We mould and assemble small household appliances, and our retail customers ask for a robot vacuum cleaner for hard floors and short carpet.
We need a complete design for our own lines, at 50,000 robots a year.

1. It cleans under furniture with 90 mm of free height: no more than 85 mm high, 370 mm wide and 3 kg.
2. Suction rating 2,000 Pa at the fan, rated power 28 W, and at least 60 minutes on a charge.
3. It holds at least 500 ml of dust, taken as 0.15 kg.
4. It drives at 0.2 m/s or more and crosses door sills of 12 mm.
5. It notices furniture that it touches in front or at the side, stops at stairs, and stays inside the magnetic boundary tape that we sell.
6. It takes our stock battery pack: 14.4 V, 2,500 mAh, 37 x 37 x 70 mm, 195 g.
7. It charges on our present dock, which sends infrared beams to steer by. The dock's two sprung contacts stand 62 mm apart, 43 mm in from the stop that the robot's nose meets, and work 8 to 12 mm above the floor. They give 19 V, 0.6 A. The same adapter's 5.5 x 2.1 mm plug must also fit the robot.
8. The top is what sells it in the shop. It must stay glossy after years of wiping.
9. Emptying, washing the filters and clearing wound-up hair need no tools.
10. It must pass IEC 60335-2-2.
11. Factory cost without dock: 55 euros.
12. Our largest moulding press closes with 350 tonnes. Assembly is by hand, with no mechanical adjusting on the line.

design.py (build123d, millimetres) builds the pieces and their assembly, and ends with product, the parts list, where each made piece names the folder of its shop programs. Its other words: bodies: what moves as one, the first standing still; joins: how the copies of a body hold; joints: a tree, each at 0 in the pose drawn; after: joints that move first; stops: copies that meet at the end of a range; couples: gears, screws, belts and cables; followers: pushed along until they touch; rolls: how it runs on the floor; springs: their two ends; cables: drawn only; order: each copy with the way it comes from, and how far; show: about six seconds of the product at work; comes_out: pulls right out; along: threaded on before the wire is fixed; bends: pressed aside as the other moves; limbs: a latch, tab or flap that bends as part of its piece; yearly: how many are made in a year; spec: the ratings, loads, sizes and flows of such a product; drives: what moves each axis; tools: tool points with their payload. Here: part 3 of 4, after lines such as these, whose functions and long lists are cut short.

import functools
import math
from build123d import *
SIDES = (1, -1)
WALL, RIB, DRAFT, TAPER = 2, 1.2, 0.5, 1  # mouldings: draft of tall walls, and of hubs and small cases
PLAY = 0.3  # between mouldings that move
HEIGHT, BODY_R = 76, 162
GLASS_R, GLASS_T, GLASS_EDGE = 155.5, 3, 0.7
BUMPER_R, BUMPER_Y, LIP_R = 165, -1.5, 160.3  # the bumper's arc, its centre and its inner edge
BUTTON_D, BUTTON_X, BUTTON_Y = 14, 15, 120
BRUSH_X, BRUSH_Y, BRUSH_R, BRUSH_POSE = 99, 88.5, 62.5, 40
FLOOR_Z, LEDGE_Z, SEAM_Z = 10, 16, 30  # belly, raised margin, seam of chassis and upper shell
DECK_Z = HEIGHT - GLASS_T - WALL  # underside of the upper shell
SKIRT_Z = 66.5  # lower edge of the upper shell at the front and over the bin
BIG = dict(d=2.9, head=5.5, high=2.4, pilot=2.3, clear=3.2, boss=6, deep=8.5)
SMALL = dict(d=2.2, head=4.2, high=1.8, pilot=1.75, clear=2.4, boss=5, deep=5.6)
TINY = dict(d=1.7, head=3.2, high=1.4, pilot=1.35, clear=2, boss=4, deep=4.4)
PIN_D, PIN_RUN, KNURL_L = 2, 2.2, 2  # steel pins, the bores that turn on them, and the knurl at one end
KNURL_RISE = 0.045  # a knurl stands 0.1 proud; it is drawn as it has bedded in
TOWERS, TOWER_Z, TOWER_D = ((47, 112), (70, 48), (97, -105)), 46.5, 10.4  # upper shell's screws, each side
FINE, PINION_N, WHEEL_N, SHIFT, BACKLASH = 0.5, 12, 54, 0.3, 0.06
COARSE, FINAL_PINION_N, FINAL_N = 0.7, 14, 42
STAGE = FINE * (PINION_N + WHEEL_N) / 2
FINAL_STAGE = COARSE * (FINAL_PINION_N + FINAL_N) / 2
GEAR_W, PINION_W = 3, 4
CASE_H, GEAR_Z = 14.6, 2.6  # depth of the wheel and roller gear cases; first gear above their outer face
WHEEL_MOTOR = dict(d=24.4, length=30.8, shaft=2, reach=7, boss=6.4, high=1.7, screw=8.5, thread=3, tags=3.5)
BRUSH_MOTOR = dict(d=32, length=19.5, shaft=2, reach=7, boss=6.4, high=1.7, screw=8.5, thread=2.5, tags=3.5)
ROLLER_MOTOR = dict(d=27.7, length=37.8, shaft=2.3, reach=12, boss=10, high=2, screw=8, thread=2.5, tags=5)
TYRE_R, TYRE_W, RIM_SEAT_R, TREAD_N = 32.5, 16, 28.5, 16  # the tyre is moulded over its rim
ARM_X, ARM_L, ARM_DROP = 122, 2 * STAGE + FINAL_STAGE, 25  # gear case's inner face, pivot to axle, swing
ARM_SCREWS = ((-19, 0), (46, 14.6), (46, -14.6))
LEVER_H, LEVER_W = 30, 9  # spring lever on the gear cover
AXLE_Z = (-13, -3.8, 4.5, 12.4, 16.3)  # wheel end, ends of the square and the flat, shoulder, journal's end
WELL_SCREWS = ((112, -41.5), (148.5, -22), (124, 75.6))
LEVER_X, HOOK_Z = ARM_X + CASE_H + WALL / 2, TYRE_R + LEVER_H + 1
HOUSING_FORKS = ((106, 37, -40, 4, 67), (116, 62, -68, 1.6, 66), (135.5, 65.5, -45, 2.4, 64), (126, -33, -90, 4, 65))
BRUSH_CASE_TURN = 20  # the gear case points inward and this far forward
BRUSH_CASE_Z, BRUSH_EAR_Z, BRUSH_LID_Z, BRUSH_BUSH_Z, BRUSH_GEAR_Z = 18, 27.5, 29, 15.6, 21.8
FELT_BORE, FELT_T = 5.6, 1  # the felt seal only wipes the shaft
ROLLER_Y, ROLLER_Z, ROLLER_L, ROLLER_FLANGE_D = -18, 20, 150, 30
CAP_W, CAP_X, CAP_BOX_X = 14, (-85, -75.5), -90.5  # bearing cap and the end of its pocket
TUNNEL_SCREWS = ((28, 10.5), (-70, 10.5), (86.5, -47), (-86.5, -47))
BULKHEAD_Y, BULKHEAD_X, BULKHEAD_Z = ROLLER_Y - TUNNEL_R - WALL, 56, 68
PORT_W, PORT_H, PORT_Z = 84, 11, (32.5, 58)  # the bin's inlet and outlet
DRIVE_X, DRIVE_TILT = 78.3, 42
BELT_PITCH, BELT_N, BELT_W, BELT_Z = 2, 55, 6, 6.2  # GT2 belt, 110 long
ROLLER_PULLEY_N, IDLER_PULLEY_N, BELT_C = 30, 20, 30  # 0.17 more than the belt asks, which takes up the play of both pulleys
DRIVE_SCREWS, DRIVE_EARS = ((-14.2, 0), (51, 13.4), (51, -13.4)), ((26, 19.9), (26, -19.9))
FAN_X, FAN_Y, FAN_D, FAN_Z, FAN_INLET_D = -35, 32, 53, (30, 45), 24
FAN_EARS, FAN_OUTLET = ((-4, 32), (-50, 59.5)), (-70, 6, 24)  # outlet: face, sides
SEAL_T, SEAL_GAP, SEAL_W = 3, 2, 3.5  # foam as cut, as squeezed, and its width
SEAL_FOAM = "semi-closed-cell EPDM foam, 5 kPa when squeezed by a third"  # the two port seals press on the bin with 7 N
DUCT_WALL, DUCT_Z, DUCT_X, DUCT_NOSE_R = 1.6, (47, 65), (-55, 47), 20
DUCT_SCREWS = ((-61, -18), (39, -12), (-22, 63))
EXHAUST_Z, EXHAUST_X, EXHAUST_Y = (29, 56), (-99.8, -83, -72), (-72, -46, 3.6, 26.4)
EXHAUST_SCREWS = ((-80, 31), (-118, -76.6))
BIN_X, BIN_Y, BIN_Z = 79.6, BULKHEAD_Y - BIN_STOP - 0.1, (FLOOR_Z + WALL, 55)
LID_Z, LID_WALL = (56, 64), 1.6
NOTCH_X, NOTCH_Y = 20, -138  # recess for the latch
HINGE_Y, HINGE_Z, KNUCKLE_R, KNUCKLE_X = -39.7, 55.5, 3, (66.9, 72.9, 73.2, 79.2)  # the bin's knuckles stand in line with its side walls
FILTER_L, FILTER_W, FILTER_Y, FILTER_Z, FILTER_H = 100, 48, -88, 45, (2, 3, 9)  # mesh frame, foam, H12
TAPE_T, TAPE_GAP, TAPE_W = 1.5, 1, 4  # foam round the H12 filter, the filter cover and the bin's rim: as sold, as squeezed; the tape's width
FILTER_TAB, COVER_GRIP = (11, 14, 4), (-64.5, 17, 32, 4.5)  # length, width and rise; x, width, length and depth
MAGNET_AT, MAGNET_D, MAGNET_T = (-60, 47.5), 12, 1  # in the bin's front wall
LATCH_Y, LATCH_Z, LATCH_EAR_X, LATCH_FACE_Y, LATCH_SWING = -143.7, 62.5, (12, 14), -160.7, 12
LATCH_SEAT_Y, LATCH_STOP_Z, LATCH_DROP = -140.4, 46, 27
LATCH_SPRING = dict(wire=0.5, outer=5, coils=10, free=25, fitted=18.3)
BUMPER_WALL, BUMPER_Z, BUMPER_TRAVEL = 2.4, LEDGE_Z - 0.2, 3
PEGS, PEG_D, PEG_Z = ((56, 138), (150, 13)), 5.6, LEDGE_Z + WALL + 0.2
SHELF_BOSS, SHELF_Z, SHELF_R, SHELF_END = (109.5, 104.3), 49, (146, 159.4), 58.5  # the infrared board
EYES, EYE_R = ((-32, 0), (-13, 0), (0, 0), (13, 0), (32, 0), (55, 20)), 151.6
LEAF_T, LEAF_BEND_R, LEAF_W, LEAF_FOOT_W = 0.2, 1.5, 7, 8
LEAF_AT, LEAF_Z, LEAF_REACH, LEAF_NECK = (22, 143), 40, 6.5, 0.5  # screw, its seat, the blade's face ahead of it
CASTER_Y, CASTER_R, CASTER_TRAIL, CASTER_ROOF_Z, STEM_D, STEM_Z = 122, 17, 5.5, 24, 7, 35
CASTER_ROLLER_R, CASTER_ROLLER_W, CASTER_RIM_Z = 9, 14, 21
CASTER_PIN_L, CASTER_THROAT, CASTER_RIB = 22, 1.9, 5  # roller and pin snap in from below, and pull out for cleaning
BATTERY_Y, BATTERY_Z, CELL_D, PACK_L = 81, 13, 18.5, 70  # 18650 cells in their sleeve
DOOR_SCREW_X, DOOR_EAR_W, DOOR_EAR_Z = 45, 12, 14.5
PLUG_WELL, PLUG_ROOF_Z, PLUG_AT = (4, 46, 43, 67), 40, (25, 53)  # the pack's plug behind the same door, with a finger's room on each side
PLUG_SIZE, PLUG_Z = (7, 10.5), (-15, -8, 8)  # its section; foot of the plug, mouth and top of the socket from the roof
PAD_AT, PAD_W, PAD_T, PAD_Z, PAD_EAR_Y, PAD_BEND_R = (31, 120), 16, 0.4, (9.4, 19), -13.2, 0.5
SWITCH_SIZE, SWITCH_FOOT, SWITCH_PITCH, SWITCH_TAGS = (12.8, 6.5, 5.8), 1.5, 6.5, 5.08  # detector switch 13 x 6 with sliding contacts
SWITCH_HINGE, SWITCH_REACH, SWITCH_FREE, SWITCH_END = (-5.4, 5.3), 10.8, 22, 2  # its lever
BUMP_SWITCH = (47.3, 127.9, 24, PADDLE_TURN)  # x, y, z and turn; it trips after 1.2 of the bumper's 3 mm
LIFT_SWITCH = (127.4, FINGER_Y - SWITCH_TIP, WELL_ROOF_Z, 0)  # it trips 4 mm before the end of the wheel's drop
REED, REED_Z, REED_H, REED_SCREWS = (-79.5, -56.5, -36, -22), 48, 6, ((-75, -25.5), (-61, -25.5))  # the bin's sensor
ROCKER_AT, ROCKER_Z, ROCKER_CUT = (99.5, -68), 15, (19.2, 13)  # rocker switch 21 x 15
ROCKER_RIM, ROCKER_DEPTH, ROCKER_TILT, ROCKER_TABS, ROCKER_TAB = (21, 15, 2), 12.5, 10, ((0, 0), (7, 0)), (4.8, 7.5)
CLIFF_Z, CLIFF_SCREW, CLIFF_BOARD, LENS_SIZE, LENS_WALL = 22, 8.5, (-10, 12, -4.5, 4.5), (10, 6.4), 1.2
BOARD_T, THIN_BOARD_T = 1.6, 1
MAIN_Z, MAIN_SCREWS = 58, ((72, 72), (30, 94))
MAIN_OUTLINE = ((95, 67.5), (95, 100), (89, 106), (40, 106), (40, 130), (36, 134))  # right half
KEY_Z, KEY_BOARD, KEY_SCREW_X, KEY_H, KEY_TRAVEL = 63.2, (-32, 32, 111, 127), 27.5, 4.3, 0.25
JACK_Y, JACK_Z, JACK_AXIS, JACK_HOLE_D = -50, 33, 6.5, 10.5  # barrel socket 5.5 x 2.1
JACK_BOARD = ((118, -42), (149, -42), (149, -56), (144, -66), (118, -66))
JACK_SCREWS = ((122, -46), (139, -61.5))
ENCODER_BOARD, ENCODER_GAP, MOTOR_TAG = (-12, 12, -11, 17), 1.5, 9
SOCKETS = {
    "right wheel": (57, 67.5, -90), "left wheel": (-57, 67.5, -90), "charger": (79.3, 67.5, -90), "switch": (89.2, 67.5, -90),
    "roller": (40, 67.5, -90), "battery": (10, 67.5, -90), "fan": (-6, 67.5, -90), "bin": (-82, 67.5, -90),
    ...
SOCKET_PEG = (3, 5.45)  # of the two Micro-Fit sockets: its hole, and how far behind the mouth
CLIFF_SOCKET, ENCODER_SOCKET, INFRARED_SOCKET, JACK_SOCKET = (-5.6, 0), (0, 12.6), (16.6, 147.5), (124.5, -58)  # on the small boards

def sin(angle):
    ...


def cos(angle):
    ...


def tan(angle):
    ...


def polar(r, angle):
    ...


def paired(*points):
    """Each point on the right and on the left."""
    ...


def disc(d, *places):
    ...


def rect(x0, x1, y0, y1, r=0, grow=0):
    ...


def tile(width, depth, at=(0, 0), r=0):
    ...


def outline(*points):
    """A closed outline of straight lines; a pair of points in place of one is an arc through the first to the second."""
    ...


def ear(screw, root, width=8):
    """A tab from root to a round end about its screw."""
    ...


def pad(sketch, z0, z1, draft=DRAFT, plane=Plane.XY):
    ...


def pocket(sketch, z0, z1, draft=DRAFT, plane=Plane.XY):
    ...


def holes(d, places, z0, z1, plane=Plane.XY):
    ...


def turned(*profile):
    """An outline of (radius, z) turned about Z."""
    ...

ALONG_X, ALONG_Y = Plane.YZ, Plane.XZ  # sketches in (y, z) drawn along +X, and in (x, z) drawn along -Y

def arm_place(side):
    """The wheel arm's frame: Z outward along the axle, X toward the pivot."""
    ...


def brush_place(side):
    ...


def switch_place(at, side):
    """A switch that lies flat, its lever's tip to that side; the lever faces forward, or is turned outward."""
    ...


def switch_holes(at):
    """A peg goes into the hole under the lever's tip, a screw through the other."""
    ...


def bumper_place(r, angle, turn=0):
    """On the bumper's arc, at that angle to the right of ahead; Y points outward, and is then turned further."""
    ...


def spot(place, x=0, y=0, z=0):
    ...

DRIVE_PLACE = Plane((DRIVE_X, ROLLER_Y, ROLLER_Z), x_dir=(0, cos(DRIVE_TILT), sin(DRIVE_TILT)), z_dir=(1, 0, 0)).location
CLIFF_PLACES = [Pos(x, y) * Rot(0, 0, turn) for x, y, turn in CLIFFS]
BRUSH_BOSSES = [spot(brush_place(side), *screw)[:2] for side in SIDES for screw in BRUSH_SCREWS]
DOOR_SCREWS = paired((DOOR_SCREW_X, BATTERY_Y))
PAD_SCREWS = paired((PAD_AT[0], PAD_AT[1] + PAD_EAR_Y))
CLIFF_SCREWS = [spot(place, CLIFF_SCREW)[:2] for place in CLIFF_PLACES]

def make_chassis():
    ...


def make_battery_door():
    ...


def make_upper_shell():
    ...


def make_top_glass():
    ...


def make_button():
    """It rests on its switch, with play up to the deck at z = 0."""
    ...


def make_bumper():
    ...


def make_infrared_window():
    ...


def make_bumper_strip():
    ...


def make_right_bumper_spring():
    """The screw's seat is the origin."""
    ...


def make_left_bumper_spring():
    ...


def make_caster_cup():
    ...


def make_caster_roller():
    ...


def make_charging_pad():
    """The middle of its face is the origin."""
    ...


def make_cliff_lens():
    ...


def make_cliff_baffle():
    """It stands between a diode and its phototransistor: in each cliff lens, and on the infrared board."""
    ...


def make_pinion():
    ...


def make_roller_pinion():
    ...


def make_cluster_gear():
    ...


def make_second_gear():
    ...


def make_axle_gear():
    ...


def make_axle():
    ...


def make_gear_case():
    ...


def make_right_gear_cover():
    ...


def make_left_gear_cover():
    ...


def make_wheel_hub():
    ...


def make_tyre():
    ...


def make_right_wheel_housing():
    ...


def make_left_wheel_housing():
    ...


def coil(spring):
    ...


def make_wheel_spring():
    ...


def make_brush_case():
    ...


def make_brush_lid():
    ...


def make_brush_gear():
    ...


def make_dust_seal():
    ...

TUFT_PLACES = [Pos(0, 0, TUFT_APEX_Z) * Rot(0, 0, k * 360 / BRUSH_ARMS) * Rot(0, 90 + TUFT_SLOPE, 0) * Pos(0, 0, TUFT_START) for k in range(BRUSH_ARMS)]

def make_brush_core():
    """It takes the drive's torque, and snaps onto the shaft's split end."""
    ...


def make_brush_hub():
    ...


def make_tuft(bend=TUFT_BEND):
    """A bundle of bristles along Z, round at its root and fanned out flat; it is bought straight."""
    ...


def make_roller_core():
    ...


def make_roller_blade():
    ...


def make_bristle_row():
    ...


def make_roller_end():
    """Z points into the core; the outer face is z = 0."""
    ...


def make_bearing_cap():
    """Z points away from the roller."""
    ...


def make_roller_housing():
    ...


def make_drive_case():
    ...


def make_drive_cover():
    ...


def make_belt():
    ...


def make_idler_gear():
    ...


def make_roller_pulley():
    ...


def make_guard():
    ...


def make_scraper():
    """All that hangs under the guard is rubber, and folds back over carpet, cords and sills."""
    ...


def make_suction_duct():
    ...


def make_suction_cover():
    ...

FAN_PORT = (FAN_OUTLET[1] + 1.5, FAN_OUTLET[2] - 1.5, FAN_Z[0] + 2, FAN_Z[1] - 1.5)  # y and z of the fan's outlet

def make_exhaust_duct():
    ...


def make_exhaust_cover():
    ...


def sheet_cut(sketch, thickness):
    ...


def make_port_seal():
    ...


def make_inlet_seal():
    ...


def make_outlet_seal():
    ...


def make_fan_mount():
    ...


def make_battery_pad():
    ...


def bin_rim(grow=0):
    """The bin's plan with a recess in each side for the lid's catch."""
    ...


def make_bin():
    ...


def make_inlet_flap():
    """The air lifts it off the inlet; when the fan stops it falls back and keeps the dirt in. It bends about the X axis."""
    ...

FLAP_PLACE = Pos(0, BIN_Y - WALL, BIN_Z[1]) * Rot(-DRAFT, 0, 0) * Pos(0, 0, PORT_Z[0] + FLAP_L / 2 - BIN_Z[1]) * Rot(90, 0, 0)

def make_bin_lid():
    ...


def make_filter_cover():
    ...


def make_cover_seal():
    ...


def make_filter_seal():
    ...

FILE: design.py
def make_lid_seal():
    return sheet_cut(bin_rim(-0.1) - bin_rim(-SEAL_W - 0.1), TAPE_T)


def make_mesh_frame():
    panes, bar_w, spare = 3, 3, TAPE_GAP - PLAY
    pane = (FILTER_L - (panes + 1) * bar_w) / panes
    with BuildPart() as frame:
        with BuildSketch():
            RectangleRounded(FILTER_L + 2 * spare, FILTER_W + 2 * spare, 3 + spare)
            with GridLocations(pane + bar_w, 0, panes, 1):
                RectangleRounded(pane, FILTER_W - 2 * bar_w, 1.5, mode=Mode.SUBTRACT)
        extrude(amount=FILTER_H[0] - 0.2)
    return frame.part


def make_foam_filter():
    return sheet_cut(tile(FILTER_L + 2 * TAPE_GAP, FILTER_W + 2 * TAPE_GAP, r=3 + TAPE_GAP), FILTER_H[1])


def make_latch():
    """Z is its pivot, X points forward and Y up."""
    back, hub, wide = LATCH_FACE_Y - LATCH_Y, LATCH_EAR_X[0] - PLAY, NOTCH_X - 0.6
    top, hook = SKIRT_Z - 0.5 - LATCH_Z, -(BODY_R - WALL - 0.6) - LATCH_Y
    with BuildPart() as latch:
        for way in SIDES:
            pad(disc(5.8) + rect(0, NOTCH_Y - 0.9 - LATCH_Y, -1, 1) + outline((0, 0), (0, 2.2), (-6, top), (back + 1, top), (back + 1, top - 2.2), (-5.4, top - 2.2)), 0, way * hub, TAPER)
            pocket(disc(PIN_RUN - 0.1), 0, way * hub, -DRAFT)
            pad(rect(back, back + WALL, -LATCH_DROP, top), 0, way * wide)  # the face that the thumb presses
            pad(outline((hook, top - 1), (hook, top + 0.3), (hook + 0.7, top + 2.8), (hook + 1.7, top + 2.8), (hook + 7, top - 1)), 0, way * 8)
        pad(disc(3.6, (BIN_Z[1] - LATCH_Z, 0)), back + 1, back + WALL + 3, 0, ALONG_X)  # seat of the spring
    return latch.part


def make_latch_spring():
    return coil(LATCH_SPRING)


# Boards
def main_board_plan():
    return outline(*MAIN_OUTLINE, *[(-x, y) for x, y in reversed(MAIN_OUTLINE)])


def infrared_board_plan():
    on = lambda r, angle: (r * sin(angle), BUMPER_Y + r * cos(angle))
    (r0, r1), end = SHELF_R, SHELF_END
    return outline(on(r0, -end), (on(r0, 0), on(r0, end)), on(r1, end), (on(r1, 0), on(r1, -end)))


def bare_board(plan, screws, thickness=BOARD_T):
    with BuildPart() as board:
        pad(plan, 0, thickness, 0)
        holes(SMALL["clear"], screws, 0, thickness)
    return board.part


def make_main_board():
    with BuildSketch() as plan:
        add(main_board_plan())
        fillet(plan.vertices().filter_by(lambda v: abs(abs(v.X) - MAIN_OUTLINE[3][0]) + abs(v.Y - MAIN_OUTLINE[3][1]) < 0.1), 1.5)
    pegs = [(x, y + SOCKET_PEG[1]) for x, y, turn in (SOCKETS["battery"], SOCKETS["switch"])]
    return bare_board(plan.sketch - disc(SOCKET_PEG[0], *pegs), paired(*MAIN_SCREWS))


def make_key_board():
    return bare_board(rect(*KEY_BOARD, 1.5), paired((KEY_SCREW_X, BUTTON_Y)))


def make_infrared_board():
    return bare_board(infrared_board_plan(), paired(PEGS[0], SHELF_BOSS))


def make_socket_board():
    return bare_board(outline(*JACK_BOARD), JACK_SCREWS)


def make_cliff_board():
    return bare_board(rect(*CLIFF_BOARD, 1), [(CLIFF_SCREW, 0)], THIN_BOARD_T)


def make_encoder_board():
    with BuildPart() as board:
        pad(rect(*ENCODER_BOARD, 4), 0, THIN_BOARD_T, 0)
        holes(4, [(0, 0)], 0, THIN_BOARD_T)
        holes(2, paired((MOTOR_TAG, 0)), 0, THIN_BOARD_T)
    return board.part


# Bought parts
def pan_screw(d, length, head, high, tip):
    with BuildPart() as screw:
        add(turned((0, -length), (tip[0] / 2, -length), (d / 2, tip[1] - length), (d / 2, 0), (head / 2, 0), (head / 2, high * 0.5), ((head * 0.44, high * 0.82), (head * 0.32, high)), (0, high)))
        pocket(tile(d, d / 4) + tile(d / 4, d), high, high * 0.4, 0)
    return screw.part


def tapping_screw(size, length):
    return pan_screw(size["d"], length, size["head"], size["high"], (size["d"] * 0.2, size["d"] * 0.8))


def knurl(d):
    ridges = 12
    return outline(*[polar(d / 2 + (KNURL_RISE if k % 2 else -0.1), k * 180 / ridges) for k in range(2 * ridges)])


def knurled_pin(d, length):
    """The knurl is at z = 0."""
    with BuildPart() as pin:
        Cylinder(d / 2, length, align=(Align.CENTER, Align.CENTER, Align.MIN))
        chamfer(pin.edges().filter_by(GeomType.CIRCLE), d / 10)
        pad(knurl(d), d / 10 + 0.05, KNURL_L, 0)
    return pin.part


def plain_pin(d, length):
    with BuildPart() as pin:
        Cylinder(d / 2, length)
        chamfer(pin.edges().filter_by(GeomType.CIRCLE), d / 10)
    return pin.part


def ring(bore, outside, length, edge=0):
    with BuildPart() as piece:
        pad(disc(outside) - disc(bore), 0, length, 0)
        if edge:
            chamfer(piece.edges().filter_by(GeomType.CIRCLE), edge)
    return piece.part


def motor_can(size, through=False):
    """The front face is z = 0 and the shaft points to +Z."""
    d, length = size["d"], size["length"]
    with BuildPart() as can:
        pad(disc(d), 0, 3 - length, 0)
        fillet(can.edges().group_by(Axis.Z)[-1], 0.9)
        pad(disc(d - 0.8), 3 - length, -length, 0)  # end cap
        pad(disc(size["boss"]), size["high"], -length - ENCODER_GAP, 0)
        for x, y in paired((MOTOR_TAG, 0)):
            pad(tile(0.4, 1.9, (x, y)), -length, -length - size["tags"], 0)
        holes(size["thread"], [(0, way * size["screw"]) for way in SIDES], 0, -3.6)
        holes(size["shaft"] + 0.04, [(0, 0)], 2, -length - 2 if through else -6)
    return can.part


def motor_shaft(size, behind=5.9, knurled=True):
    with BuildPart() as shaft:
        pad(disc(size["shaft"]), -behind, size["reach"], 0)
        chamfer(shaft.edges().filter_by(GeomType.CIRCLE), 0.2)
        if knurled:
            pad(disc(size["shaft"] + KNURL_RISE), GEAR_Z - PLAY, GEAR_Z - PLAY + PINION_W, 0)  # the knurl is drawn plain
    return shaft.part


def make_reed_sensor():
    x0, x1, y0, y1 = REED
    with BuildPart() as case:
        pad(rect(*REED, 0.5), 0, REED_H / 2, 0)
        pad(rect(x0, x1, y0, y0 + 6.5, 0.5), 0, REED_H, 0)
        holes(3.2, REED_SCREWS, 0, REED_H)
    return case.part


def make_battery_socket():
    """Its flange seats under the roof at z = 0."""
    (width, length), (foot, mouth, top) = PLUG_SIZE, PLUG_Z
    with BuildPart() as housing:
        pad(tile(width, length), mouth, top, 0)
        pad(tile(width + 2, length + 2), -1.2, 0, 0)
        for side in SIDES:  # snap wedges
            end = side * (width / 2 - 0.1)
            pad(outline((end, WALL + 0.05), (end + side * 0.8, WALL + 0.05), (end, top - 2)), -2, 2, 0, ALONG_Y)
        pocket(tile(width - 2, length - 1.6), mouth, -1, 0)
    return housing.part


def make_battery_plug():
    (width, length), (foot, mouth, top) = PLUG_SIZE, PLUG_Z
    with BuildPart() as housing:
        pad(tile(width - 0.5, length), foot, mouth, 0)
        pad(tile(width - 1.96, length - 1.56), mouth, -1.2, 0)
    return housing.part


def make_fan():
    (z0, z1), centre = FAN_Z, (FAN_X, FAN_Y)
    with BuildPart() as fan:
        pad(disc(FAN_D, centre) + rect(FAN_OUTLET[0], FAN_X, *FAN_OUTLET[1:]), z0, z1, 0)
        pad(rect(*FAN_PORT, 2, 3), FAN_OUTLET[0], FAN_OUTLET[0] + 1.5, 0, ALONG_X)  # outlet flange
        for screw in FAN_EARS:
            pad(ear(screw, centre), z0, z0 + WALL, 0)
        pad(disc(30, centre), z0, z0 - 11, 0)  # motor and its driver
        pocket(disc(FAN_D - 3, centre) + rect(FAN_OUTLET[0], FAN_X, *FAN_PORT[:2]), *FAN_PORT[2:], 0)
        holes(FAN_INLET_D, [centre], z0 + 5, z1)
        holes(3.04, [centre], z0 - 9, z1)
        holes(BIG["clear"], FAN_EARS, z0, z1)
    return fan.part


def make_impeller():
    z0, z1 = FAN_PORT[2] + 0.6, FAN_PORT[3] - 0.6
    with BuildPart() as impeller:
        pad(disc(42), z0, z0 + 1.2, 0)
        pad(disc(42) - disc(FAN_INLET_D - 1), z1 - 1, z1, 0)
        for k in range(7):
            on = lambda r, angle: polar(r, k * 360 / 7 + angle)
            pad(outline(on(10, 0), (on(16, 28), on(20.8, 48)), on(20.8, 52), (on(15.6, 32), on(10, 7))), z0, z1, 0)
        pad(disc(7), z0, z0 + 5, 10)
        pad(disc(3), FAN_Z[0] - 8.9, z0, 0)
    return impeller.part


def make_battery():
    r = CELL_D / 2
    with BuildPart() as pack:
        with BuildSketch(Plane.YZ):
            with GridLocations(CELL_D, CELL_D, 2, 2):
                Circle(r)
            Rectangle(2 * CELL_D - 2, CELL_D)
            Rectangle(CELL_D, 2 * CELL_D - 2)
        extrude(amount=PACK_L / 2, both=True)
    return pack.part


def make_h12_filter():
    high, pleats = FILTER_H[2], 30
    step = (FILTER_L - 3) / (2 * pleats)
    zigzag = [((k - pleats) * step, 0.6 + (high - 2.6) * (k % 2)) for k in range(2 * pleats + 1)]
    with BuildPart() as cartridge:
        pad(tile(FILTER_L, FILTER_W, r=3) - tile(FILTER_L - 4, FILTER_W - 4, r=1), 0, high, 0)
        pad(outline(*zigzag, *[(x, z + 1.4) for x, z in reversed(zigzag)]), 1.5 - FILTER_W / 2, FILTER_W / 2 - 1.5, 0, ALONG_Y)
        (length, width, rise), x = FILTER_TAB, FILTER_L / 2 - 2
        pad(rect(x, x + 2, high, high + rise) + rect(x, x + 2 + length, high + rise - RIB, high + rise), -width / 2, width / 2, 0, ALONG_Y)  # pull tab
    return cartridge.part


def make_microswitch():
    length, high, thick = SWITCH_SIZE
    with BuildPart() as case:
        pad(rect(-length / 2, length / 2, -SWITCH_FOOT, high - SWITCH_FOOT, 0.4), 0, thick, 0)
        holes(2, paired((SWITCH_PITCH / 2, 0)), 0, thick)
        holes(1.3, [SWITCH_HINGE], thick / 2 - 1.7, thick / 2 + 1.7)
        pocket(tile(2.5, 2.8, (-1.5, 3.6)), thick / 2 - 0.85, thick / 2 + 0.85, 0)  # guide of the plunger
        for x in (-SWITCH_TAGS, 0, SWITCH_TAGS):
            pad(rect(x - 0.25, x + 0.25, -SWITCH_FOOT - 3.5, -SWITCH_FOOT), thick / 2 - 0.6, thick / 2 + 0.6, 0)
    return case.part


def make_switch_lever():
    """Its hinge is the Z axis."""
    with BuildPart() as lever:
        pad(disc(1.2) + rect(0, SWITCH_REACH, -0.15, 0.15), -1.6, 1.6, 0)
        pad(rect(3.2, 4.6, -2, 0), -0.8, 0.8, 0)  # plunger
    return lever.part


def make_key_switch():
    with BuildPart() as switch:
        pad(tile(6, 6), 0, 3.5, 0)
        for y in (-2.25, 2.25):
            pad(tile(9, 0.7, (0, y)), 0, 0.3, 0)
        holes(3.56, [(0, 0)], 2.5 - KEY_TRAVEL, 3.5)
    return switch.part


def make_key_plunger():
    with BuildPart() as plunger:
        pad(disc(3.5), 2.5, KEY_H, 0)
    return plunger.part


def make_power_switch():
    """The rim seats on z = 0 and the rocker faces +Z."""
    (length, width), rim = ROCKER_CUT, ROCKER_RIM[2]
    with BuildPart() as housing:
        pad(tile(*ROCKER_RIM[:2], r=1), 0, rim, 0)
        chamfer(housing.faces().sort_by(Axis.Z)[-1].edges(), 0.5)
        pad(tile(length - 0.3, width - 0.3), 0, -ROCKER_DEPTH, 0)
        for side in SIDES:  # snap wedges
            end = side * (length / 2 - 0.2)
            pad(outline((end, -0.8), (end + side * 0.75, -2.9), (end, -ROCKER_DEPTH * 0.65)), -width * 0.22, width * 0.22, 0, ALONG_Y)
        pocket(tile(length - 2.3, width - 1.7), rim, -4.6, 0)
        holes(1.3, [(0, rim / 2)], 0.4 - width / 2, width / 2 - 0.4, ALONG_Y)
        for at in ROCKER_TABS:
            pad(tile(0.8, ROCKER_TAB[0], at), -ROCKER_DEPTH, -ROCKER_DEPTH - ROCKER_TAB[1], 0)
            holes(ROCKER_TAB[0] / 3.5, [(at[1], -ROCKER_DEPTH - ROCKER_TAB[1] * 0.6)], at[0] - 1, at[0] + 1, ALONG_X)
    return housing.part


def make_rocker():
    """In the switch's frame, switched off."""
    (length, width), pivot = ROCKER_CUT, ROCKER_RIM[2] / 2
    r, top = length / 2 - 1.3, pivot + 0.3
    plane = Plane(Pos(0, 0, pivot) * Rot(0, -ROCKER_TILT, 0) * ALONG_Y.location)
    with BuildPart() as rocker:
        vee_top = outline((0, top), (r, top + r * tan(ROCKER_TILT)), (r, -2), (-r, -2), (-r, top + r * tan(ROCKER_TILT)))
        pad(disc(2 * r) & vee_top, 1 - width / 2, width / 2 - 1, 0, plane)
        pad(disc(1.2), 0.45 - width / 2, width / 2 - 0.45, 0, plane)
    return rocker.part


# Where the pieces stand
FLIP = Rot(180, 0, 0)
ARMS, BRUSHES = [arm_place(side) for side in SIDES], [brush_place(side) for side in SIDES]

RATIO, FINAL_RATIO = WHEEL_N / PINION_N, FINAL_N / FINAL_PINION_N
BRUSH_TURNS = [-side * (90 - BRUSH_CASE_TURN + BRUSH_POSE) for side in SIDES]  # each brush against its gear case
HUBS = [place * Rot(0, 0, turn) for place, turn in zip(BRUSHES, BRUSH_TURNS)]
WHEEL_MOTORS = [arm * Pos(ARM_L, 0) * Rot(0, 0, 90 - side * 90) for arm, side in zip(ARMS, SIDES)]
BRUSH_MOTORS = [place * Pos(2 * STAGE, 0, BRUSH_LID_Z + WALL) * FLIP for place in BRUSHES]
ROLLER_MOTOR_PLACE = DRIVE_PLACE * Pos(BELT_C + STAGE, 0)
PINION_TURNS = [0, 0, *[-turn * RATIO**2 for turn in BRUSH_TURNS]]
ENCODERS = [motor * Pos(0, 0, -WHEEL_MOTOR["length"] - ENCODER_GAP) * Rot(0, 180, 0) for motor in WHEEL_MOTORS]
SWITCHES = [switch_place(at, side) for at in (LIFT_SWITCH, BUMP_SWITCH) for side in SIDES]
SWITCH_NAMES = ["right lift switch", "left lift switch", "right bump switch", "left bump switch"]
SWITCH_SCREWS = [Pos(x, y, at[2] + SWITCH_SIZE[2]) for at in (LIFT_SWITCH, BUMP_SWITCH) for x, y in paired(switch_holes(at)[1])]
LEVERS = [place * Pos(*SWITCH_HINGE, SWITCH_SIZE[2] / 2) for place in SWITCHES]
ROLLER = Pos(0, ROLLER_Y, ROLLER_Z) * Rot(DRIVE_TILT, 0, 0)
ROLLER_ENDS = [Plane((side * ROLLER_L / 2, ROLLER_Y, ROLLER_Z), x_dir=(0, cos(DRIVE_TILT), sin(DRIVE_TILT)), z_dir=(-side, 0, 0)).location for side in SIDES]
CAP_PLACE = Pos(CAP_X[1], ROLLER_Y, ROLLER_Z) * Rot(0, -90, 0)
ROCKER_PLACE = Pos(*ROCKER_AT, ROCKER_Z) * FLIP
TO_X, TO_REAR = Rot(0, 90, 0), Rot(90, 0, 0)
PORT_SEALS = [*[Pos(0, BULKHEAD_Y, ROLLER_Z) * Rot(-DRAFT, 0, 0) * Pos(0, 0, z - ROLLER_Z) * TO_REAR for z in PORT_Z],
              Pos(0, BULKHEAD_Y + WALL + 0.6, ROLLER_Z) * Rot(DRAFT, 0, 0) * Pos(0, 0, PORT_Z[1] - ROLLER_Z) * Rot(-90, 0, 0)]
SPRING_Y, SPRING_Z = ARM_L - LEVER_W / 2, TYRE_R + LEVER_H
KEY_TOP = KEY_Z + BOARD_T


def down(places, z):
    return [Pos(x, y, z) for x, y in places]


def up(places, z):
    return [Pos(x, y, z) * FLIP for x, y in places]


def motor_screws(size, *places):
    return [place * Pos(0, way * size["screw"], WALL) for place in places for way in SIDES]


if __name__ == "__main__":
    big_screw, small_screw, long_screw = tapping_screw(BIG, 9.5), tapping_screw(SMALL, 6.5), tapping_screw(SMALL, 9.5)
    motor_screw, wheel_screw = pan_screw(2.5, 5, 5, 2.1, (1.9, 0.3)), pan_screw(3, 8, 5.6, 2.4, (2.3, 0.4))
    wheel_motor_screw, switch_screw, reed_screw = pan_screw(3, 5, 5.6, 2.4, (2.3, 0.4)), tapping_screw(TINY, 9.5), tapping_screw(SMALL, 8)
    pin_12, pin_16, bush = knurled_pin(PIN_D, 12), knurled_pin(PIN_D, 16), ring(6, 10, 6, 0.3)
    button, key_switch, key_plunger, switch, lever = make_button(), make_key_switch(), make_key_plunger(), make_microswitch(), make_switch_lever()
    pinion, cluster, second, axle_gear, axle = make_pinion(), make_cluster_gear(), make_second_gear(), make_axle_gear(), make_axle()
    gear_case, hub, tyre, wheel_spring, encoder = make_gear_case(), make_wheel_hub(), make_tyre(), make_wheel_spring(), make_encoder_board()
    wheel_motor, wheel_shaft, brush_motor, short_shaft = motor_can(WHEEL_MOTOR, True), motor_shaft(WHEEL_MOTOR, WHEEL_MOTOR["length"] + 7), motor_can(BRUSH_MOTOR), motor_shaft(BRUSH_MOTOR)
    end_bush, magnet, dust_seal = ring(4, 8, 4, 0.3), ring(2.04, 12, 2.5), make_dust_seal()
    brush_case, brush_lid, brush_gear, brush_core, brush_hub, tuft = make_brush_case(), make_brush_lid(), make_brush_gear(), make_brush_core(), make_brush_hub(), make_tuft()
    roller_end, blade, bristles, port_seal, fan_mount = make_roller_end(), make_roller_blade(), make_bristle_row(), make_port_seal(), make_fan_mount()
    charging_pad, lens, baffle, cliff_board = make_charging_pad(), make_cliff_lens(), make_cliff_baffle(), make_cliff_board()
    keys = paired((BUTTON_X, BUTTON_Y))
    assembly = Compound(children=[
        Pos() * make_chassis(),  # Chassis-1
        Pos() * make_upper_shell(),  # Upper shell-1
        Pos(0, 0, HEIGHT - GLASS_T) * make_top_glass(),  # Top glass-1
        *[place * big_screw for place in up(paired(*TOWERS), TOWER_Z - WALL)],  # Shell screw
        *[place * button for place in down(keys, DECK_Z)],  # Button
        Pos(0, 0, KEY_Z) * make_key_board(),  # Key board-1
        *[place * key_switch for place in down(keys, KEY_TOP)],  # Key switch
        *[place * key_plunger for place in down(keys, KEY_TOP)],  # Key plunger
        *[place * small_screw for place in up(paired((KEY_SCREW_X, BUTTON_Y)), KEY_Z)],  # Key board screw
        Pos() * make_bumper(),  # Bumper-1
        Pos() * make_infrared_window(),  # Infrared window-1
        Pos(0, 0, SHELF_Z) * make_infrared_board(),  # Infrared board-1
        *[place * small_screw for place in down(paired(PEGS[0], SHELF_BOSS), SHELF_Z + BOARD_T)],  # Infrared board screw
        Pos() * make_bumper_strip(),  # Bumper strip-1
        *[place * long_screw for place in up(paired(*PEGS), BUMPER_Z - WALL)],  # Strip screw
        Pos(*LEAF_AT, LEAF_Z) * make_right_bumper_spring(),  # Right bumper spring-1
        Pos(-LEAF_AT[0], LEAF_AT[1], LEAF_Z) * make_left_bumper_spring(),  # Left bumper spring-1
        *[place * small_screw for place in down(paired(LEAF_AT), LEAF_Z + LEAF_T)],  # Spring screw
        *[place * switch for place in SWITCHES],  # Microswitch
        *[place * Rot(0, 0, SWITCH_FREE) * lever for place in LEVERS],  # Microswitch lever
        *[place * switch_screw for place in SWITCH_SCREWS],  # Switch screw
        Pos(0, 0, REED_Z) * make_reed_sensor(),  # Reed sensor-1
        *[place * reed_screw for place in down(REED_SCREWS, REED_Z + REED_H / 2)],  # Reed screw
        *[arm * gear_case for arm in ARMS],  # Gear case
        ARMS[0] * make_right_gear_cover(),  # Right gear cover-1
        ARMS[1] * make_left_gear_cover(),  # Left gear cover-1
        *[arm * place * small_screw for arm in ARMS for place in down(ARM_SCREWS, CASE_H + WALL)],  # Gear case screw
        *[place * wheel_motor for place in WHEEL_MOTORS],  # Wheel motor
        *[place * wheel_shaft for place in WHEEL_MOTORS],  # Wheel motor shaft
        *[place * brush_motor for place in BRUSH_MOTORS],  # Brush motor
        *[place * short_shaft for place in BRUSH_MOTORS],  # Brush motor shaft
        ROLLER_MOTOR_PLACE * motor_can(ROLLER_MOTOR),  # Roller motor-1
        ROLLER_MOTOR_PLACE * motor_shaft(ROLLER_MOTOR, knurled=False),  # Roller motor shaft-1
        *[place * wheel_motor_screw for place in motor_screws(WHEEL_MOTOR, *WHEEL_MOTORS)],  # Wheel motor screw
        *[place * motor_screw for place in motor_screws(BRUSH_MOTOR, *BRUSH_MOTORS) + motor_screws(ROLLER_MOTOR, ROLLER_MOTOR_PLACE)],  # Motor screw
        *[motor * Pos(0, 0, GEAR_Z - PLAY) * Rot(0, 0, turn) * pinion for motor, turn in zip(WHEEL_MOTORS + BRUSH_MOTORS, PINION_TURNS)],  # Pinion
        ROLLER_MOTOR_PLACE * Pos(0, 0, GEAR_Z - PLAY) * make_roller_pinion(),  # Roller pinion-1
        *[place * encoder for place in ENCODERS],  # Encoder board
        *[place * Pos(0, 0, THIN_BOARD_T + 1.8) * magnet for place in ENCODERS],  # Encoder magnet
        *[arm * Pos(FINAL_STAGE + STAGE, 0, GEAR_Z) * cluster for arm in ARMS],  # Cluster gear
        *[arm * Pos(FINAL_STAGE, 0, GEAR_Z + GEAR_W + 0.6) * second for arm in ARMS],  # Second gear
        *[arm * Pos(x, 0) * pin_16 for arm in ARMS for x in (FINAL_STAGE + STAGE, FINAL_STAGE)],  # Gear pin
        *[arm * axle_gear for arm in ARMS],  # Axle gear
        *[arm * axle for arm in ARMS],  # Axle
        *[arm * Pos(0, 0, -3) * bush for arm in ARMS],  # Bush
        *[arm * Pos(0, 0, CASE_H + WALL - 4) * end_bush for arm in ARMS],  # Axle end bush
        *[arm * hub for arm in ARMS],  # Wheel hub
        *[arm * tyre for arm in ARMS],  # Tyre
        *[arm * Pos(0, 0, AXLE_Z[0] - WALL) * FLIP * wheel_screw for arm in ARMS],  # Wheel screw
        Pos() * make_right_wheel_housing(),  # Right wheel housing-1
        Pos() * make_left_wheel_housing(),  # Left wheel housing-1
        *[place * big_screw for place in down(paired(*WELL_SCREWS), TYRE_R + WALL)],  # Wheel housing screw
        *[Pos(side * LEVER_X, SPRING_Y, SPRING_Z) * TO_REAR * wheel_spring for side in SIDES],  # Wheel spring
        *[place * brush_case for place in BRUSHES],  # Brush case
        *[place * brush_lid for place in BRUSHES],  # Brush lid
        *[place * big_screw for place in down(BRUSH_BOSSES, BRUSH_LID_Z + WALL)],  # Brush case screw
        *[place * Pos(STAGE, 0, BRUSH_LID_Z + WALL - GEAR_Z) * Rot(0, 0, -turn * RATIO) * FLIP * cluster for place, turn in zip(BRUSHES, BRUSH_TURNS)],  # Cluster gear
        *[place * at * pin_12 for place in BRUSHES for at in (Pos(STAGE, 0, BRUSH_LID_Z + WALL - 12), Pos(0, 0, BRUSH_LID_Z + WALL) * FLIP)],  # Short pin
        *[place * Pos(0, 0, BRUSH_BUSH_Z) * bush for place in BRUSHES],  # Bush
        *[place * Pos(0, 0, BRUSH_BUSH_Z - FELT_T) * dust_seal for place in BRUSHES],  # Dust seal
        *[place * brush_gear for place in HUBS],  # Brush gear
        *[place * brush_core for place in HUBS],  # Brush core
        *[place * brush_hub for place in HUBS],  # Brush hub
        *[place * arm * tuft for place in HUBS for arm in TUFT_PLACES],  # Tuft
        Pos() * make_roller_housing(),  # Roller housing-1
        *[place * big_screw for place in down(TUNNEL_SCREWS, ROLLER_Z + WALL)],  # Roller housing screw
        DRIVE_PLACE * make_drive_case(),  # Drive case-1
        DRIVE_PLACE * make_drive_cover(),  # Drive cover-1
        *[DRIVE_PLACE * place * small_screw for place in down(DRIVE_SCREWS, CASE_H + WALL) + down(DRIVE_EARS, WALL)],  # Drive screw
        DRIVE_PLACE * Pos(BELT_C, 0) * make_idler_gear(),  # Idler gear-1
        DRIVE_PLACE * Pos(BELT_C, 0) * pin_16,  # Gear pin-5
        DRIVE_PLACE * make_roller_pulley(),  # Roller pulley-1
        DRIVE_PLACE * Pos(0, 0, CASE_H + WALL) * FLIP * pin_12,  # Short pin-5
        DRIVE_PLACE * Pos(0, 0, -2) * bush,  # Bush-5
        DRIVE_PLACE * Pos(0, 0, BELT_Z) * make_belt(),  # Belt-1
        ROLLER * make_roller_core(),  # Roller core-1
        *[place * roller_end for place in ROLLER_ENDS],  # Roller end
        *[ROLLER * Rot(turn, 0, 0) * blade for turn in (0, 180)],  # Roller blade
        *[ROLLER * Rot(turn, 0, 0) * bristles for turn in (90, 270)],  # Bristle row
        ROLLER_ENDS[1] * Pos(0, 0, 12) * FLIP * knurled_pin(3, 20),  # Roller pin-1
        CAP_PLACE * make_bearing_cap(),  # Bearing cap-1
        CAP_PLACE * ring(3.03, 6, 4, 0.2),  # Cap bush-1
        Pos() * make_guard(),  # Guard-1
        Pos() * make_scraper(),  # Scraper-1
        Pos() * make_fan(),  # Fan-1
        Pos(FAN_X, FAN_Y) * make_impeller(),  # Impeller-1
        *[place * fan_mount for place in down(FAN_EARS, FAN_Z[0] - 1)],  # Fan mount
        *[place * big_screw for place in down(FAN_EARS, FAN_Z[0] + WALL)],  # Fan screw
        Pos(FAN_X, FAN_Y, FAN_Z[1]) * make_inlet_seal(),  # Inlet seal-1
        ALONG_X.offset(FAN_OUTLET[0] - SEAL_T).location * make_outlet_seal(),  # Outlet seal-1
        *[place * port_seal for place in PORT_SEALS],  # Port seal
        Pos() * make_suction_duct(),  # Suction duct-1
        Pos() * make_suction_cover(),  # Suction cover-1
        Pos() * make_exhaust_duct(),  # Exhaust duct-1
        Pos() * make_exhaust_cover(),  # Exhaust cover-1
        *[place * big_screw for place in down(DUCT_SCREWS, DUCT_Z[1] + WALL) + down(EXHAUST_SCREWS, EXHAUST_Z[0] + WALL)],  # Duct screw
        Pos() * make_bin(),  # Dust bin-1
        FLAP_PLACE * make_inlet_flap(),  # Inlet flap-1
        Pos() * make_bin_lid(),  # Bin lid-1
        Pos(MAGNET_AT[0], BIN_Y - 0.1, MAGNET_AT[1]) * TO_REAR * sheet_cut(disc(MAGNET_D), MAGNET_T),  # Bin magnet-1
        Pos(0, 0, LID_Z[0] - TAPE_T) * make_lid_seal(),  # Lid seal-1
        *[Pos(side * KNUCKLE_X[3], HINGE_Y, HINGE_Z) * Rot(0, -side * 90, 0) * pin_12 for side in SIDES],  # Hinge pin
        Pos(0, FILTER_Y, FILTER_Z) * make_mesh_frame(),  # Mesh frame-1
        Pos(0, FILTER_Y, FILTER_Z + FILTER_H[0] - 0.2) * sheet_cut(tile(FILTER_L, FILTER_W, r=3), 0.2),  # Filter mesh-1
        Pos(0, FILTER_Y, FILTER_Z + FILTER_H[0]) * make_foam_filter(),  # Foam filter-1
        Pos(0, FILTER_Y, FILTER_Z + sum(FILTER_H[:2])) * make_h12_filter(),  # H12 filter-1
        Pos(0, 0, LID_Z[0] - TAPE_W) * make_filter_seal(),  # Filter seal-1
        Pos() * make_filter_cover(),  # Filter cover-1
        Pos(0, 0, LID_Z[1] - TAPE_W) * make_cover_seal(),  # Cover seal-1
        Pos(0, LATCH_Y, LATCH_Z) * ALONG_X.location * make_latch(),  # Latch-1
        Pos(-LATCH_EAR_X[1], LATCH_Y, LATCH_Z) * TO_X * knurled_pin(PIN_D, 28),  # Latch pin-1
        Pos(0, LATCH_SEAT_Y, BIN_Z[1]) * TO_REAR * make_latch_spring(),  # Latch spring-1
        Pos(0, CASTER_Y) * make_caster_cup(),  # Caster cup-1
        Pos(0, CASTER_Y - CASTER_TRAIL, CASTER_ROLLER_R) * TO_X * make_caster_roller(),  # Caster roller-1
        Pos(0, CASTER_Y - CASTER_TRAIL, CASTER_ROLLER_R) * TO_X * plain_pin(PIN_D, CASTER_PIN_L),  # Caster pin-1
        Pos(0, CASTER_Y, STEM_Z + PLAY) * ring(3.2, 9, 0.8),  # Caster washer-1
        Pos(0, CASTER_Y, STEM_Z + PLAY + 0.8) * big_screw,  # Caster screw-1
        *[place * charging_pad for place in down(paired(PAD_AT), PAD_Z[0])],  # Charging pad
        *[place * small_screw for place in down(PAD_SCREWS, PAD_Z[1] + PAD_T)],  # Pad screw
        *[place * lens for place in CLIFF_PLACES],  # Cliff lens
        *[place * Pos(-TAPE_T / 2, 0, (CLIFF_Z + LEDGE_Z) / 2 + LENS_WALL) * TO_X * baffle for place in CLIFF_PLACES],  # Cliff baffle
        *[bumper_place(EYE_R, *eye) * Pos(-TAPE_T / 2, 5.4, SHELF_Z + BOARD_T + LENS_SIZE[1] / 2 - LENS_WALL) * ALONG_X.location * baffle for eye in EYES],  # Eye baffle
        *[place * Pos(0, 0, CLIFF_Z + LENS_WALL) * cliff_board for place in CLIFF_PLACES],  # Cliff board
        *[place * small_screw for place in down(CLIFF_SCREWS, CLIFF_Z + LENS_WALL + THIN_BOARD_T)],  # Cliff screw
        Pos(0, BATTERY_Y, BATTERY_Z + CELL_D) * make_battery(),  # Battery-1
        Pos(0, BATTERY_Y, BATTERY_Z + 2 * CELL_D) * make_battery_pad(),  # Battery pad-1
        Pos(*PLUG_AT, PLUG_ROOF_Z) * make_battery_socket(),  # Battery socket-1
        Pos(*PLUG_AT, PLUG_ROOF_Z) * make_battery_plug(),  # Battery plug-1
        Pos() * make_battery_door(),  # Battery door-1
        *[place * big_screw for place in up(DOOR_SCREWS, DOOR_EAR_Z - WALL)],  # Door screw
        ROCKER_PLACE * make_power_switch(),  # Power switch-1
        ROCKER_PLACE * make_rocker(),  # Rocker-1
        Pos(0, 0, JACK_Z) * make_socket_board(),  # Socket board-1
        *[place * small_screw for place in down(JACK_SCREWS, JACK_Z + BOARD_T)],  # Socket board screw
        Pos(0, 0, MAIN_Z) * make_main_board(),  # Main board-1
        *[place * small_screw for place in down(paired(*MAIN_SCREWS), MAIN_Z + BOARD_T)],  # Main board screw
    ])


# The product
BLACK, GREY, WHITE, SMOKE = "#1c1c1f plastic", "#4b4b50 plastic", "white plastic", "smoke grey clear"
ABOVE, BELOW, AHEAD, BEHIND, RIGHT, LEFT = [0, 0, 1], [0, 0, -1], [0, 1, 0], [0, -1, 0], [1, 0, 0], [-1, 0, 0]
HANDS = [(1, 1, "right"), (2, -1, "left")]
DETECTOR = "lever detector switch 13 x 6, sliding contacts, 0.1 A, 0.3 N, makes after 1 mm of its 3.7 mm stroke"
LID_SWING = 180 + 2 * math.degrees(math.atan2(HINGE_Y - BIN_Y + 0.1, LID_Z[1] + WALL - HINGE_Z))  # folded over, against the bin's front


def made(names, material, finish, **more):
    return {name: {"folder": name.lower().replace(" ", "_"), "material": material, "finish": finish, **more} for name in names}


def bought(names, what, **more):
    return {name: {"bought": what, **more} for name in names}


def knurled(names, d, length):
    return bought(names, f"knurled pin {d} x {length}, hardened and ground, one end straight-knurled", material="hardened steel", finish="steel", grams=round(d * d * length * 0.0062, 2))


def motor(name, what, size, grams, shaft_grams=0.3):
    holes_at, pitch = [way * size["screw"] for way in SIDES], {2.5: 0.45, 3: 0.5}[size["thread"]]
    threads = [{"male": False, "d": size["thread"], "pitch": pitch, "from": [0, y, 0], "to": [0, y, -3.6]} for y in holes_at]
    return {**bought([name], what, material="steel", finish="zinc steel", grams=grams, threads=threads), **bought([name + " shaft"], what, material="steel", finish="steel", grams=shaft_grams)}


def copies(name, *numbers):
    return [f"{name}-{n}" for n in numbers]


def each(name, count):
    return copies(name, *range(1, count + 1))


def put(names, way=None, travel=90):
    return {"put": [names] if isinstance(names, str) else names, **({"from": way, "travel": travel} if way else {})}


def group(name, first, *steps):
    return {"group": name, "steps": [put(first), *steps]}


def hinge(name, on, place, axis=None, **more):
    """A hinge about the Z axis of that place, unless another is given; it moves the body of its own name."""
    at = Vector(spot(place))
    return {"name": name, "type": "hinge", "on": on, "moves": name, "at": list(at), "axis": axis or list(Vector(spot(place, z=1)) - at), **more}


def mesh(follows, drive, ratio, follower, driver):
    return {"follows": follows, "drive": drive, "ratio": ratio, "between": [follower, driver]}


def cable(d, colour, *points):
    """Points are (x, y, z), then perhaps a direction, then perhaps the body; else the cable heads halfway between its way from the last point and its way to the next."""
    through = []
    for k, point in enumerate(points):
        here, rest = Vector(point[:3]), point[3:]
        before, after = Vector(points[max(k - 1, 0)][:3]), Vector(points[min(k + 1, len(points) - 1)][:3])
        way = next((r for r in rest if isinstance(r, list)), None) or list(((here - before).normalized() + (after - here).normalized()).normalized())
        through.append([next((r for r in rest if isinstance(r, str)), "frame"), list(here), way])
    return {"d": d, "finish": colour + " plastic", "through": through}


def loom(colours, d, first_row, last_row, *points):
    """One cable a core, pin 1 to pin 1: they lie in a row at both ends (a row is the step from one pin to the next) and in two layers between.
    Where the far plug stands the other way round, the loom is twisted evenly along its way."""
    path, lay, last_row = cable(d, "", *points)["through"], [Vector(first_row).normalized()], Vector(last_row)
    ways = [Vector(way).normalized() for body, at, way in path]
    for way in ways[1:]:
        lay.append((lay[-1] - way * lay[-1].dot(way)).normalized())
    twist = math.degrees(math.atan2(lay[-1].cross(last_row).dot(ways[-1]), lay[-1].dot(last_row))) if lay[-1].dot(last_row) < 0 else 0
    lay = [across.rotate(Axis((0, 0, 0), way), twist * k / (len(path) - 1)) for k, (across, way) in enumerate(zip(lay, ways))]
    rows = [(across * d * 0.55, across.cross(way) * d * 0.45) for across, way in zip(lay, ways)]
    rows[0], rows[-1] = (Vector(first_row), Vector()), (last_row, Vector())
    return [{"d": d, "finish": colour + " plastic",
             "through": [[body, list(Vector(at) + step * (k - (len(colours) - 1) / 2) + layer * (-1) ** k), way] for (body, at, way), (step, layer) in zip(path, rows)]}
            for k, colour in enumerate(colours)]


def socket(name, across=0):
    """Where a core is crimped in its plug."""
    x, y, turn = SOCKETS[name]
    return *spot(Pos(x, y, MAIN_Z + BOARD_T) * Rot(0, 0, turn), -CRIMP_DEPTH, across, CRIMP_Z), [round(cos(turn)), round(sin(turn)), 0]


def plugged(name, pitch, colours, d, last_row, *points):
    """A loom from one of the main board's sockets."""
    return loom(colours, d, (*polar(pitch, SOCKETS[name][2] + 90), 0), last_row, socket(name), *points)


def fork(k, z, side=1):
    """Where a loom lies in one of the wheel housing's forks."""
    x, y, heading, gap, top = HOUSING_FORKS[k]
    return side * x, y, z, [side * cos(heading), sin(heading), 0]


def row(place, x=0, y=0):
    return Vector(spot(place, x, y)) - Vector(spot(place))


def wheel_steps(n, side, hand):
    out, inward, cover = [side, 0, 0], [-side, 0, 0], f"{hand.title()} gear cover-1"
    return [
        group(f"{hand} wheel", f"Wheel hub-{n}", put(f"Tyre-{n}", out, 30)),
        group(f"{hand} cover", cover, put(f"Axle end bush-{n}", inward, 20)),
        group(f"{hand} arm", f"Gear case-{n}", put(f"Bush-{n}", inward, 30), put([f"Wheel motor-{n}", f"Wheel motor shaft-{n}"], inward, 50),
              put(copies("Wheel motor screw", 2 * n - 1, 2 * n), out, 30), put(f"Pinion-{n}", out, 30), put(f"Encoder board-{n}", inward, 20), put(f"Encoder magnet-{n}", inward, 20),
              put(copies("Gear pin", 2 * n - 1, 2 * n), out, 30), put(f"Cluster gear-{n}", out, 30), put(f"Second gear-{n}", out, 30), put(f"Axle-{n}", out, 40),
              put(f"Axle gear-{n}", out, 30), put(f"@{hand} cover", out, 30), put(copies("Gear case screw", *range(3 * n - 2, 3 * n + 1)), out, 20),
              put(f"@{hand} wheel", inward, 50), put(f"Wheel screw-{n}", inward, 40)),
        put(f"@{hand} arm", ABOVE), put(f"{hand.title()} wheel housing-1", ABOVE),
    ]


def brush_steps(n, hand):
    return [
        group(f"{hand} brush lid", f"Brush lid-{n}", put([f"Brush motor-{n}", f"Brush motor shaft-{n}"], ABOVE, 20), put(copies("Motor screw", 2 * n - 1, 2 * n), BELOW, 20),
              put(f"Pinion-{n + 2}", BELOW, 20), put(f"Short pin-{2 * n}", BELOW, 20)),
        group(f"{hand} brush drive", f"Brush case-{n}", put(f"Dust seal-{n}", ABOVE, 30), put(f"Bush-{n + 2}", ABOVE, 30), put(f"Short pin-{2 * n - 1}", ABOVE, 30),
              put(f"Brush gear-{n}", ABOVE, 40), put(f"Cluster gear-{n + 2}", ABOVE, 30), put(f"@{hand} brush lid", ABOVE, 30)),
        put(f"@{hand} brush drive", ABOVE),
    ]


def side_cables(n, s, hand):
    tags = [spot(BRUSH_MOTORS[n - 1], side * MOTOR_TAG, 0, -BRUSH_MOTOR["length"] - 2.5) for side in (-1, 1)]
    return [
        *plugged(f"{hand} wheel", GH, [*SENSOR_CORES, "brown", "blue"], 0.8, row(ENCODERS[n - 1], GH), (s * 59.5, 59, 59), (s * 67, 56.5, 51), (s * 76, 56, 46),
                 (*spot(ENCODERS[n - 1], *ENCODER_SOCKET, THIN_BOARD_T + GH_H), [s, 0, 0], f"{hand} arm")),
        *plugged(f"{hand} lift", GH, SWITCH_CORES, 0.8, row(SWITCHES[n - 1], s * SWITCH_TAGS), (s * 109, 78, 62), fork(1, 63.5, s), (s * 124, 42, 67), (*switch_tags(n - 1), BELOW)),
        *plugged(f"{hand} cliff", GH, CLIFF_CORES, 0.7, row(CLIFF_PLACES[n - 1], 0, SH), (s * 110, 89, 63), fork(2, 61.5, s), (s * 144, 57, 59), (s * 148.2, 45, 48),
                 (*spot(CLIFF_PLACES[n - 1], *CLIFF_SOCKET, CLIFF_PLUG_Z), BELOW)),
        *plugged(f"{hand} bump", GH, SWITCH_CORES, 0.8, row(SWITCHES[n + 1], -s * SWITCH_TAGS), (s * 70, 116.5, 56), (s * 59, 121, 46), (s * 47, 124.5, 37), (*switch_tags(n + 1), BELOW)),
        cable(1, "red", socket(f"{hand} brush", -s * PH / 2), (s * 82, 109.5, 60.6), (s * 82, 111, 57.4, BELOW), (s * 81, 109.5, 54.2), (s * 80, 105.5, 53, BEHIND),
              (*tags[0], [-s * 0.4, -0.9, 0])),
        cable(1, "black", socket(f"{hand} brush", s * PH / 2), (s * 80, 110, 60.6), (s * 78.5, 112, 57.4), (s * 75.5, 111, 54.2), (*tags[1], [-s * 0.7, -0.7, 0])),
    ]


def switch_tags(k):
    """On top of a microswitch's tags, between the common one and the normally open one."""
    x, y, z = spot(SWITCHES[k], -SWITCH_TAGS / 2, -SWITCH_FOOT - 2.5, SWITCH_SIZE[2] / 2)
    return x, y, z + 0.6


SH, GH, PH, XH, MICRO_FIT, SH_H, GH_H = 1, 1.25, 2, 2.5, 3, 2.9, 3.6  # pitches of the JST and Molex plugs, and the heights of the upright sockets
CRIMP_DEPTH, CRIMP_Z = 3, 2.2  # behind a socket's mouth, and above the board
POWER_CORES, PACK_CORES, SWITCH_CORES, SENSOR_CORES = ["red", "black"], ["black", "white", "red"], ["blue", "black"], ["red", "yellow", "white", "black"]
CLIFF_CORES, KEY_CORES = ["red", "yellow", "white", "orange", "black"], ["red", "yellow", "white", "green", "orange", "black"]
CLIFF_PLUG_Z = CLIFF_Z + LENS_WALL + THIN_BOARD_T + SH_H
ROLLER_TAGS = [spot(ROLLER_MOTOR_PLACE, side * MOTOR_TAG, 0, -ROLLER_MOTOR["length"] - ROLLER_MOTOR["tags"]) for side in SIDES]
PAD_LEADS = [(x + math.copysign(5.5, x), y, PAD_Z[1] + PAD_T) for x, y in PAD_SCREWS]

product = {
    "name": "Robot vacuum cleaner",
    "yearly": 50000,
    "pieces": {
        **made(["Upper shell", "Bumper"], "ABS", GREY),
        **made(["Chassis", "Bumper strip", "Battery door", "Right wheel housing", "Left wheel housing", "Gear case", "Right gear cover", "Left gear cover", "Wheel hub",
                "Brush case", "Brush lid", "Brush core", "Roller housing", "Drive case", "Drive cover", "Mesh frame"], "ABS", BLACK),
        **made(["Button"], "PC", "#303033 plastic"),  # translucent: a lamp on the key board shines through each
        **made(["Guard", "Latch", "Roller core", "Roller end"], "ABS", GREY),
        **made(["Suction duct", "Suction cover", "Exhaust duct", "Exhaust cover"], "ABS", "light grey plastic"),
        **made(["Dust bin", "Bin lid", "Filter cover"], "ABS", SMOKE),
        **made(["Infrared window"], "PC", "#0c0a0c glossy plastic"),
        **made(["Cliff lens"], "PC", SMOKE),  # like the window, a grade that passes infrared and stops daylight
        **made(["Cluster gear", "Axle gear", "Idler gear", "Roller pulley"], "acetal (POM)", WHITE),
        **made(["Second gear", "Brush gear"], "PA6", "#e8e0c8 plastic"),
        **made(["Caster cup", "Bearing cap"], "acetal (POM)", BLACK),
        **made(["Caster roller"], "PA6", WHITE),
        **made(["Brush hub"], "TPE", BLACK),
        **made(["Tyre"], "TPE", "black rubber"),
        **made(["Roller blade", "Scraper", "Fan mount", "Inlet flap"], "rubber NR", "black rubber"),
        **made(["Port seal", "Inlet seal", "Outlet seal", "Lid seal"], "foam", "black foam", grade=SEAL_FOAM),
        **made(["Foam filter", "Battery pad", "Cliff baffle"], "foam", "black foam"),
        **made(["Eye baffle"], "foam", "black foam", folder="cliff_baffle"),
        **made(["Dust seal"], "felt", "grey felt"),
        **made(["Pinion", "Roller pinion"], "brass C360", "brass"),
        **made(["Axle"], "stainless steel 303", "stainless steel"),
        **made(["Charging pad"], "brass C260", "nickel"),
        **made(["Right bumper spring", "Left bumper spring"], "stainless spring steel 301", "stainless steel", flexible=True),
        **made(["Wheel spring", "Latch spring"], "stainless steel 304", "stainless steel"),
        **made(["Main board", "Key board", "Socket board", "Cliff board", "Encoder board"], "FR4", "green"),
        **made(["Infrared board"], "FR4", "black"),
        **bought(["Top glass"], "toughened glass 311 x 3, black-backed, edge ground, two holes", material="glass", finish="#141416 glossy paint", grams=566),
        **bought(["Shell screw", "Wheel housing screw", "Brush case screw", "Roller housing screw", "Fan screw", "Duct screw", "Caster screw", "Door screw"], "TAPPING 2.9x9.5"),
        **bought(["Key board screw", "Infrared board screw", "Spring screw", "Gear case screw", "Drive screw", "Pad screw", "Cliff screw", "Socket board screw",
                  "Main board screw"], "TAPPING 2.2x6.5"),
        **bought(["Strip screw"], "TAPPING 2.2x9.5"),
        **bought(["Reed screw"], "TAPPING 2.2x8"),
        **bought(["Switch screw"], "TAPPING 1.7x9.5"),
        **bought(["Motor screw"], "ISO7045 M2.5x5"),  # these three come pre-coated with thread-locker
        **bought(["Wheel motor screw"], "ISO7045 M3x5"),
        **bought(["Wheel screw"], "ISO7045 M3x8"),
        **bought(["Caster washer"], "large washer M3, ISO 7093", material="steel", finish="zinc steel", grams=0.35),
        **knurled(["Gear pin"], PIN_D, 16), **knurled(["Short pin", "Hinge pin"], PIN_D, 12),
        **bought(["Caster pin"], "dowel pin 2 x 22, hardened and ground", material="hardened steel", finish="steel", grams=0.54),
        **knurled(["Latch pin"], PIN_D, 28), **knurled(["Roller pin"], 3, 20),
        **bought(["Bush"], "sintered bronze bush 6 x 10 x 6", material="sintered bronze", finish="bronze", grams=2),
        **bought(["Axle end bush"], "sintered bronze bush 4 x 8 x 4", material="sintered bronze", finish="bronze", grams=1),

        **bought(["Cap bush"], "sintered bronze bush 3 x 6 x 4", material="sintered bronze", finish="bronze", grams=0.6),
        **motor("Wheel motor", "brushed DC motor 370, 12 V, 5600 rpm, 18 mN m at stall, knurled shaft and rear shaft", WHEEL_MOTOR, 52, 1),
        **motor("Brush motor", "brushed DC motor 500, 12 V, 3600 rpm, 11 mN m at stall, knurled shaft", BRUSH_MOTOR, 44),
        **motor("Roller motor", "brushed DC motor 385, 12 V, 9500 rpm, 7 W, plain 2.3 mm shaft", ROLLER_MOTOR, 75, 0.5),
        **bought(["Encoder magnet"], "ferrite ring magnet 12 x 2 x 2.5, 8 poles", material="ferrite", finish="dark grey", grams=1.3),
        **bought(["Bin magnet"], "MAGNET 12x1"),
        **bought(["Reed sensor"], "reed sensor in a flanged case 23 x 14 x 6, normally open", material="pbt", finish="black plastic", grams=2),
        **bought(["Battery socket"], "wire-to-wire connector, panel half, 3 poles at 3 mm, keyed, 8.5 A", material="pa66", finish="black plastic", grams=1),
        **bought(["Battery plug"], "wire-to-wire connector, free half, 3 poles at 3 mm, keyed, 8.5 A", material="pa66", finish="black plastic", grams=0.8),
        **bought(["Filter seal"], f"self-adhesive foam tape 4 x 1.5, 300 long, {SEAL_FOAM}", material="foam", finish="black foam", grams=0.1),
        **bought(["Cover seal"], f"self-adhesive foam tape 4 x 1.5, 470 long, {SEAL_FOAM}", material="foam", finish="black foam", grams=0.2),
        **bought(["Belt"], "timing belt round-tooth 2 mm, 6 wide, endless, 110 long, 55 teeth", material="rubber", finish="black rubber", grams=0.8, flexible=True),
        **bought(["Tuft"], "nylon bristle tuft, 50 long", material="PA6", finish="#3a3a3e plastic", grams=0.25, flexible=True),
        **bought(["Bristle row"], "nylon bristle strip with T-root, V form, 145.6 long", material="PA6", finish="light grey plastic", grams=3.4, flexible=True),
        **bought(["Fan"], "brushless motor with centrifugal fan, 14.4 V 16 W, 25000 rpm, 2000 Pa, with driver, PWM input and speed signal", material="PBT", finish=BLACK, grams=70),
        **bought(["Impeller"], "brushless motor with centrifugal fan, 14.4 V 16 W, 25000 rpm, 2000 Pa, with driver, PWM input and speed signal", material="PBT", finish=WHITE, grams=20),
        **bought(["Filter mesh"], "polyester filter mesh, 80 mesh", material="fabric", finish="white fabric", grams=0.4),
        **bought(["H12 filter"], "pleated H12 filter cartridge 100 x 48 x 9, washable, with pull tab", material="paper", finish="white", grams=9),
        **bought(["Battery"], "lithium-ion battery pack 4S1P 18650, 14.4 V 2500 mAh, with 8 A protection board and thermistor", material="lithium-ion cells", finish="blue plastic", grams=195),
        **bought(["Microswitch"], DETECTOR, material="pbt", finish="black plastic", grams=0.5),
        **bought(["Microswitch lever"], DETECTOR, material="stainless steel 301", finish="stainless steel", grams=0.1),
        **bought(["Key switch"], "tactile switch 6 x 6 x 4.3, surface mount, 1.6 N", material="pa6", finish="black plastic", grams=0.25),
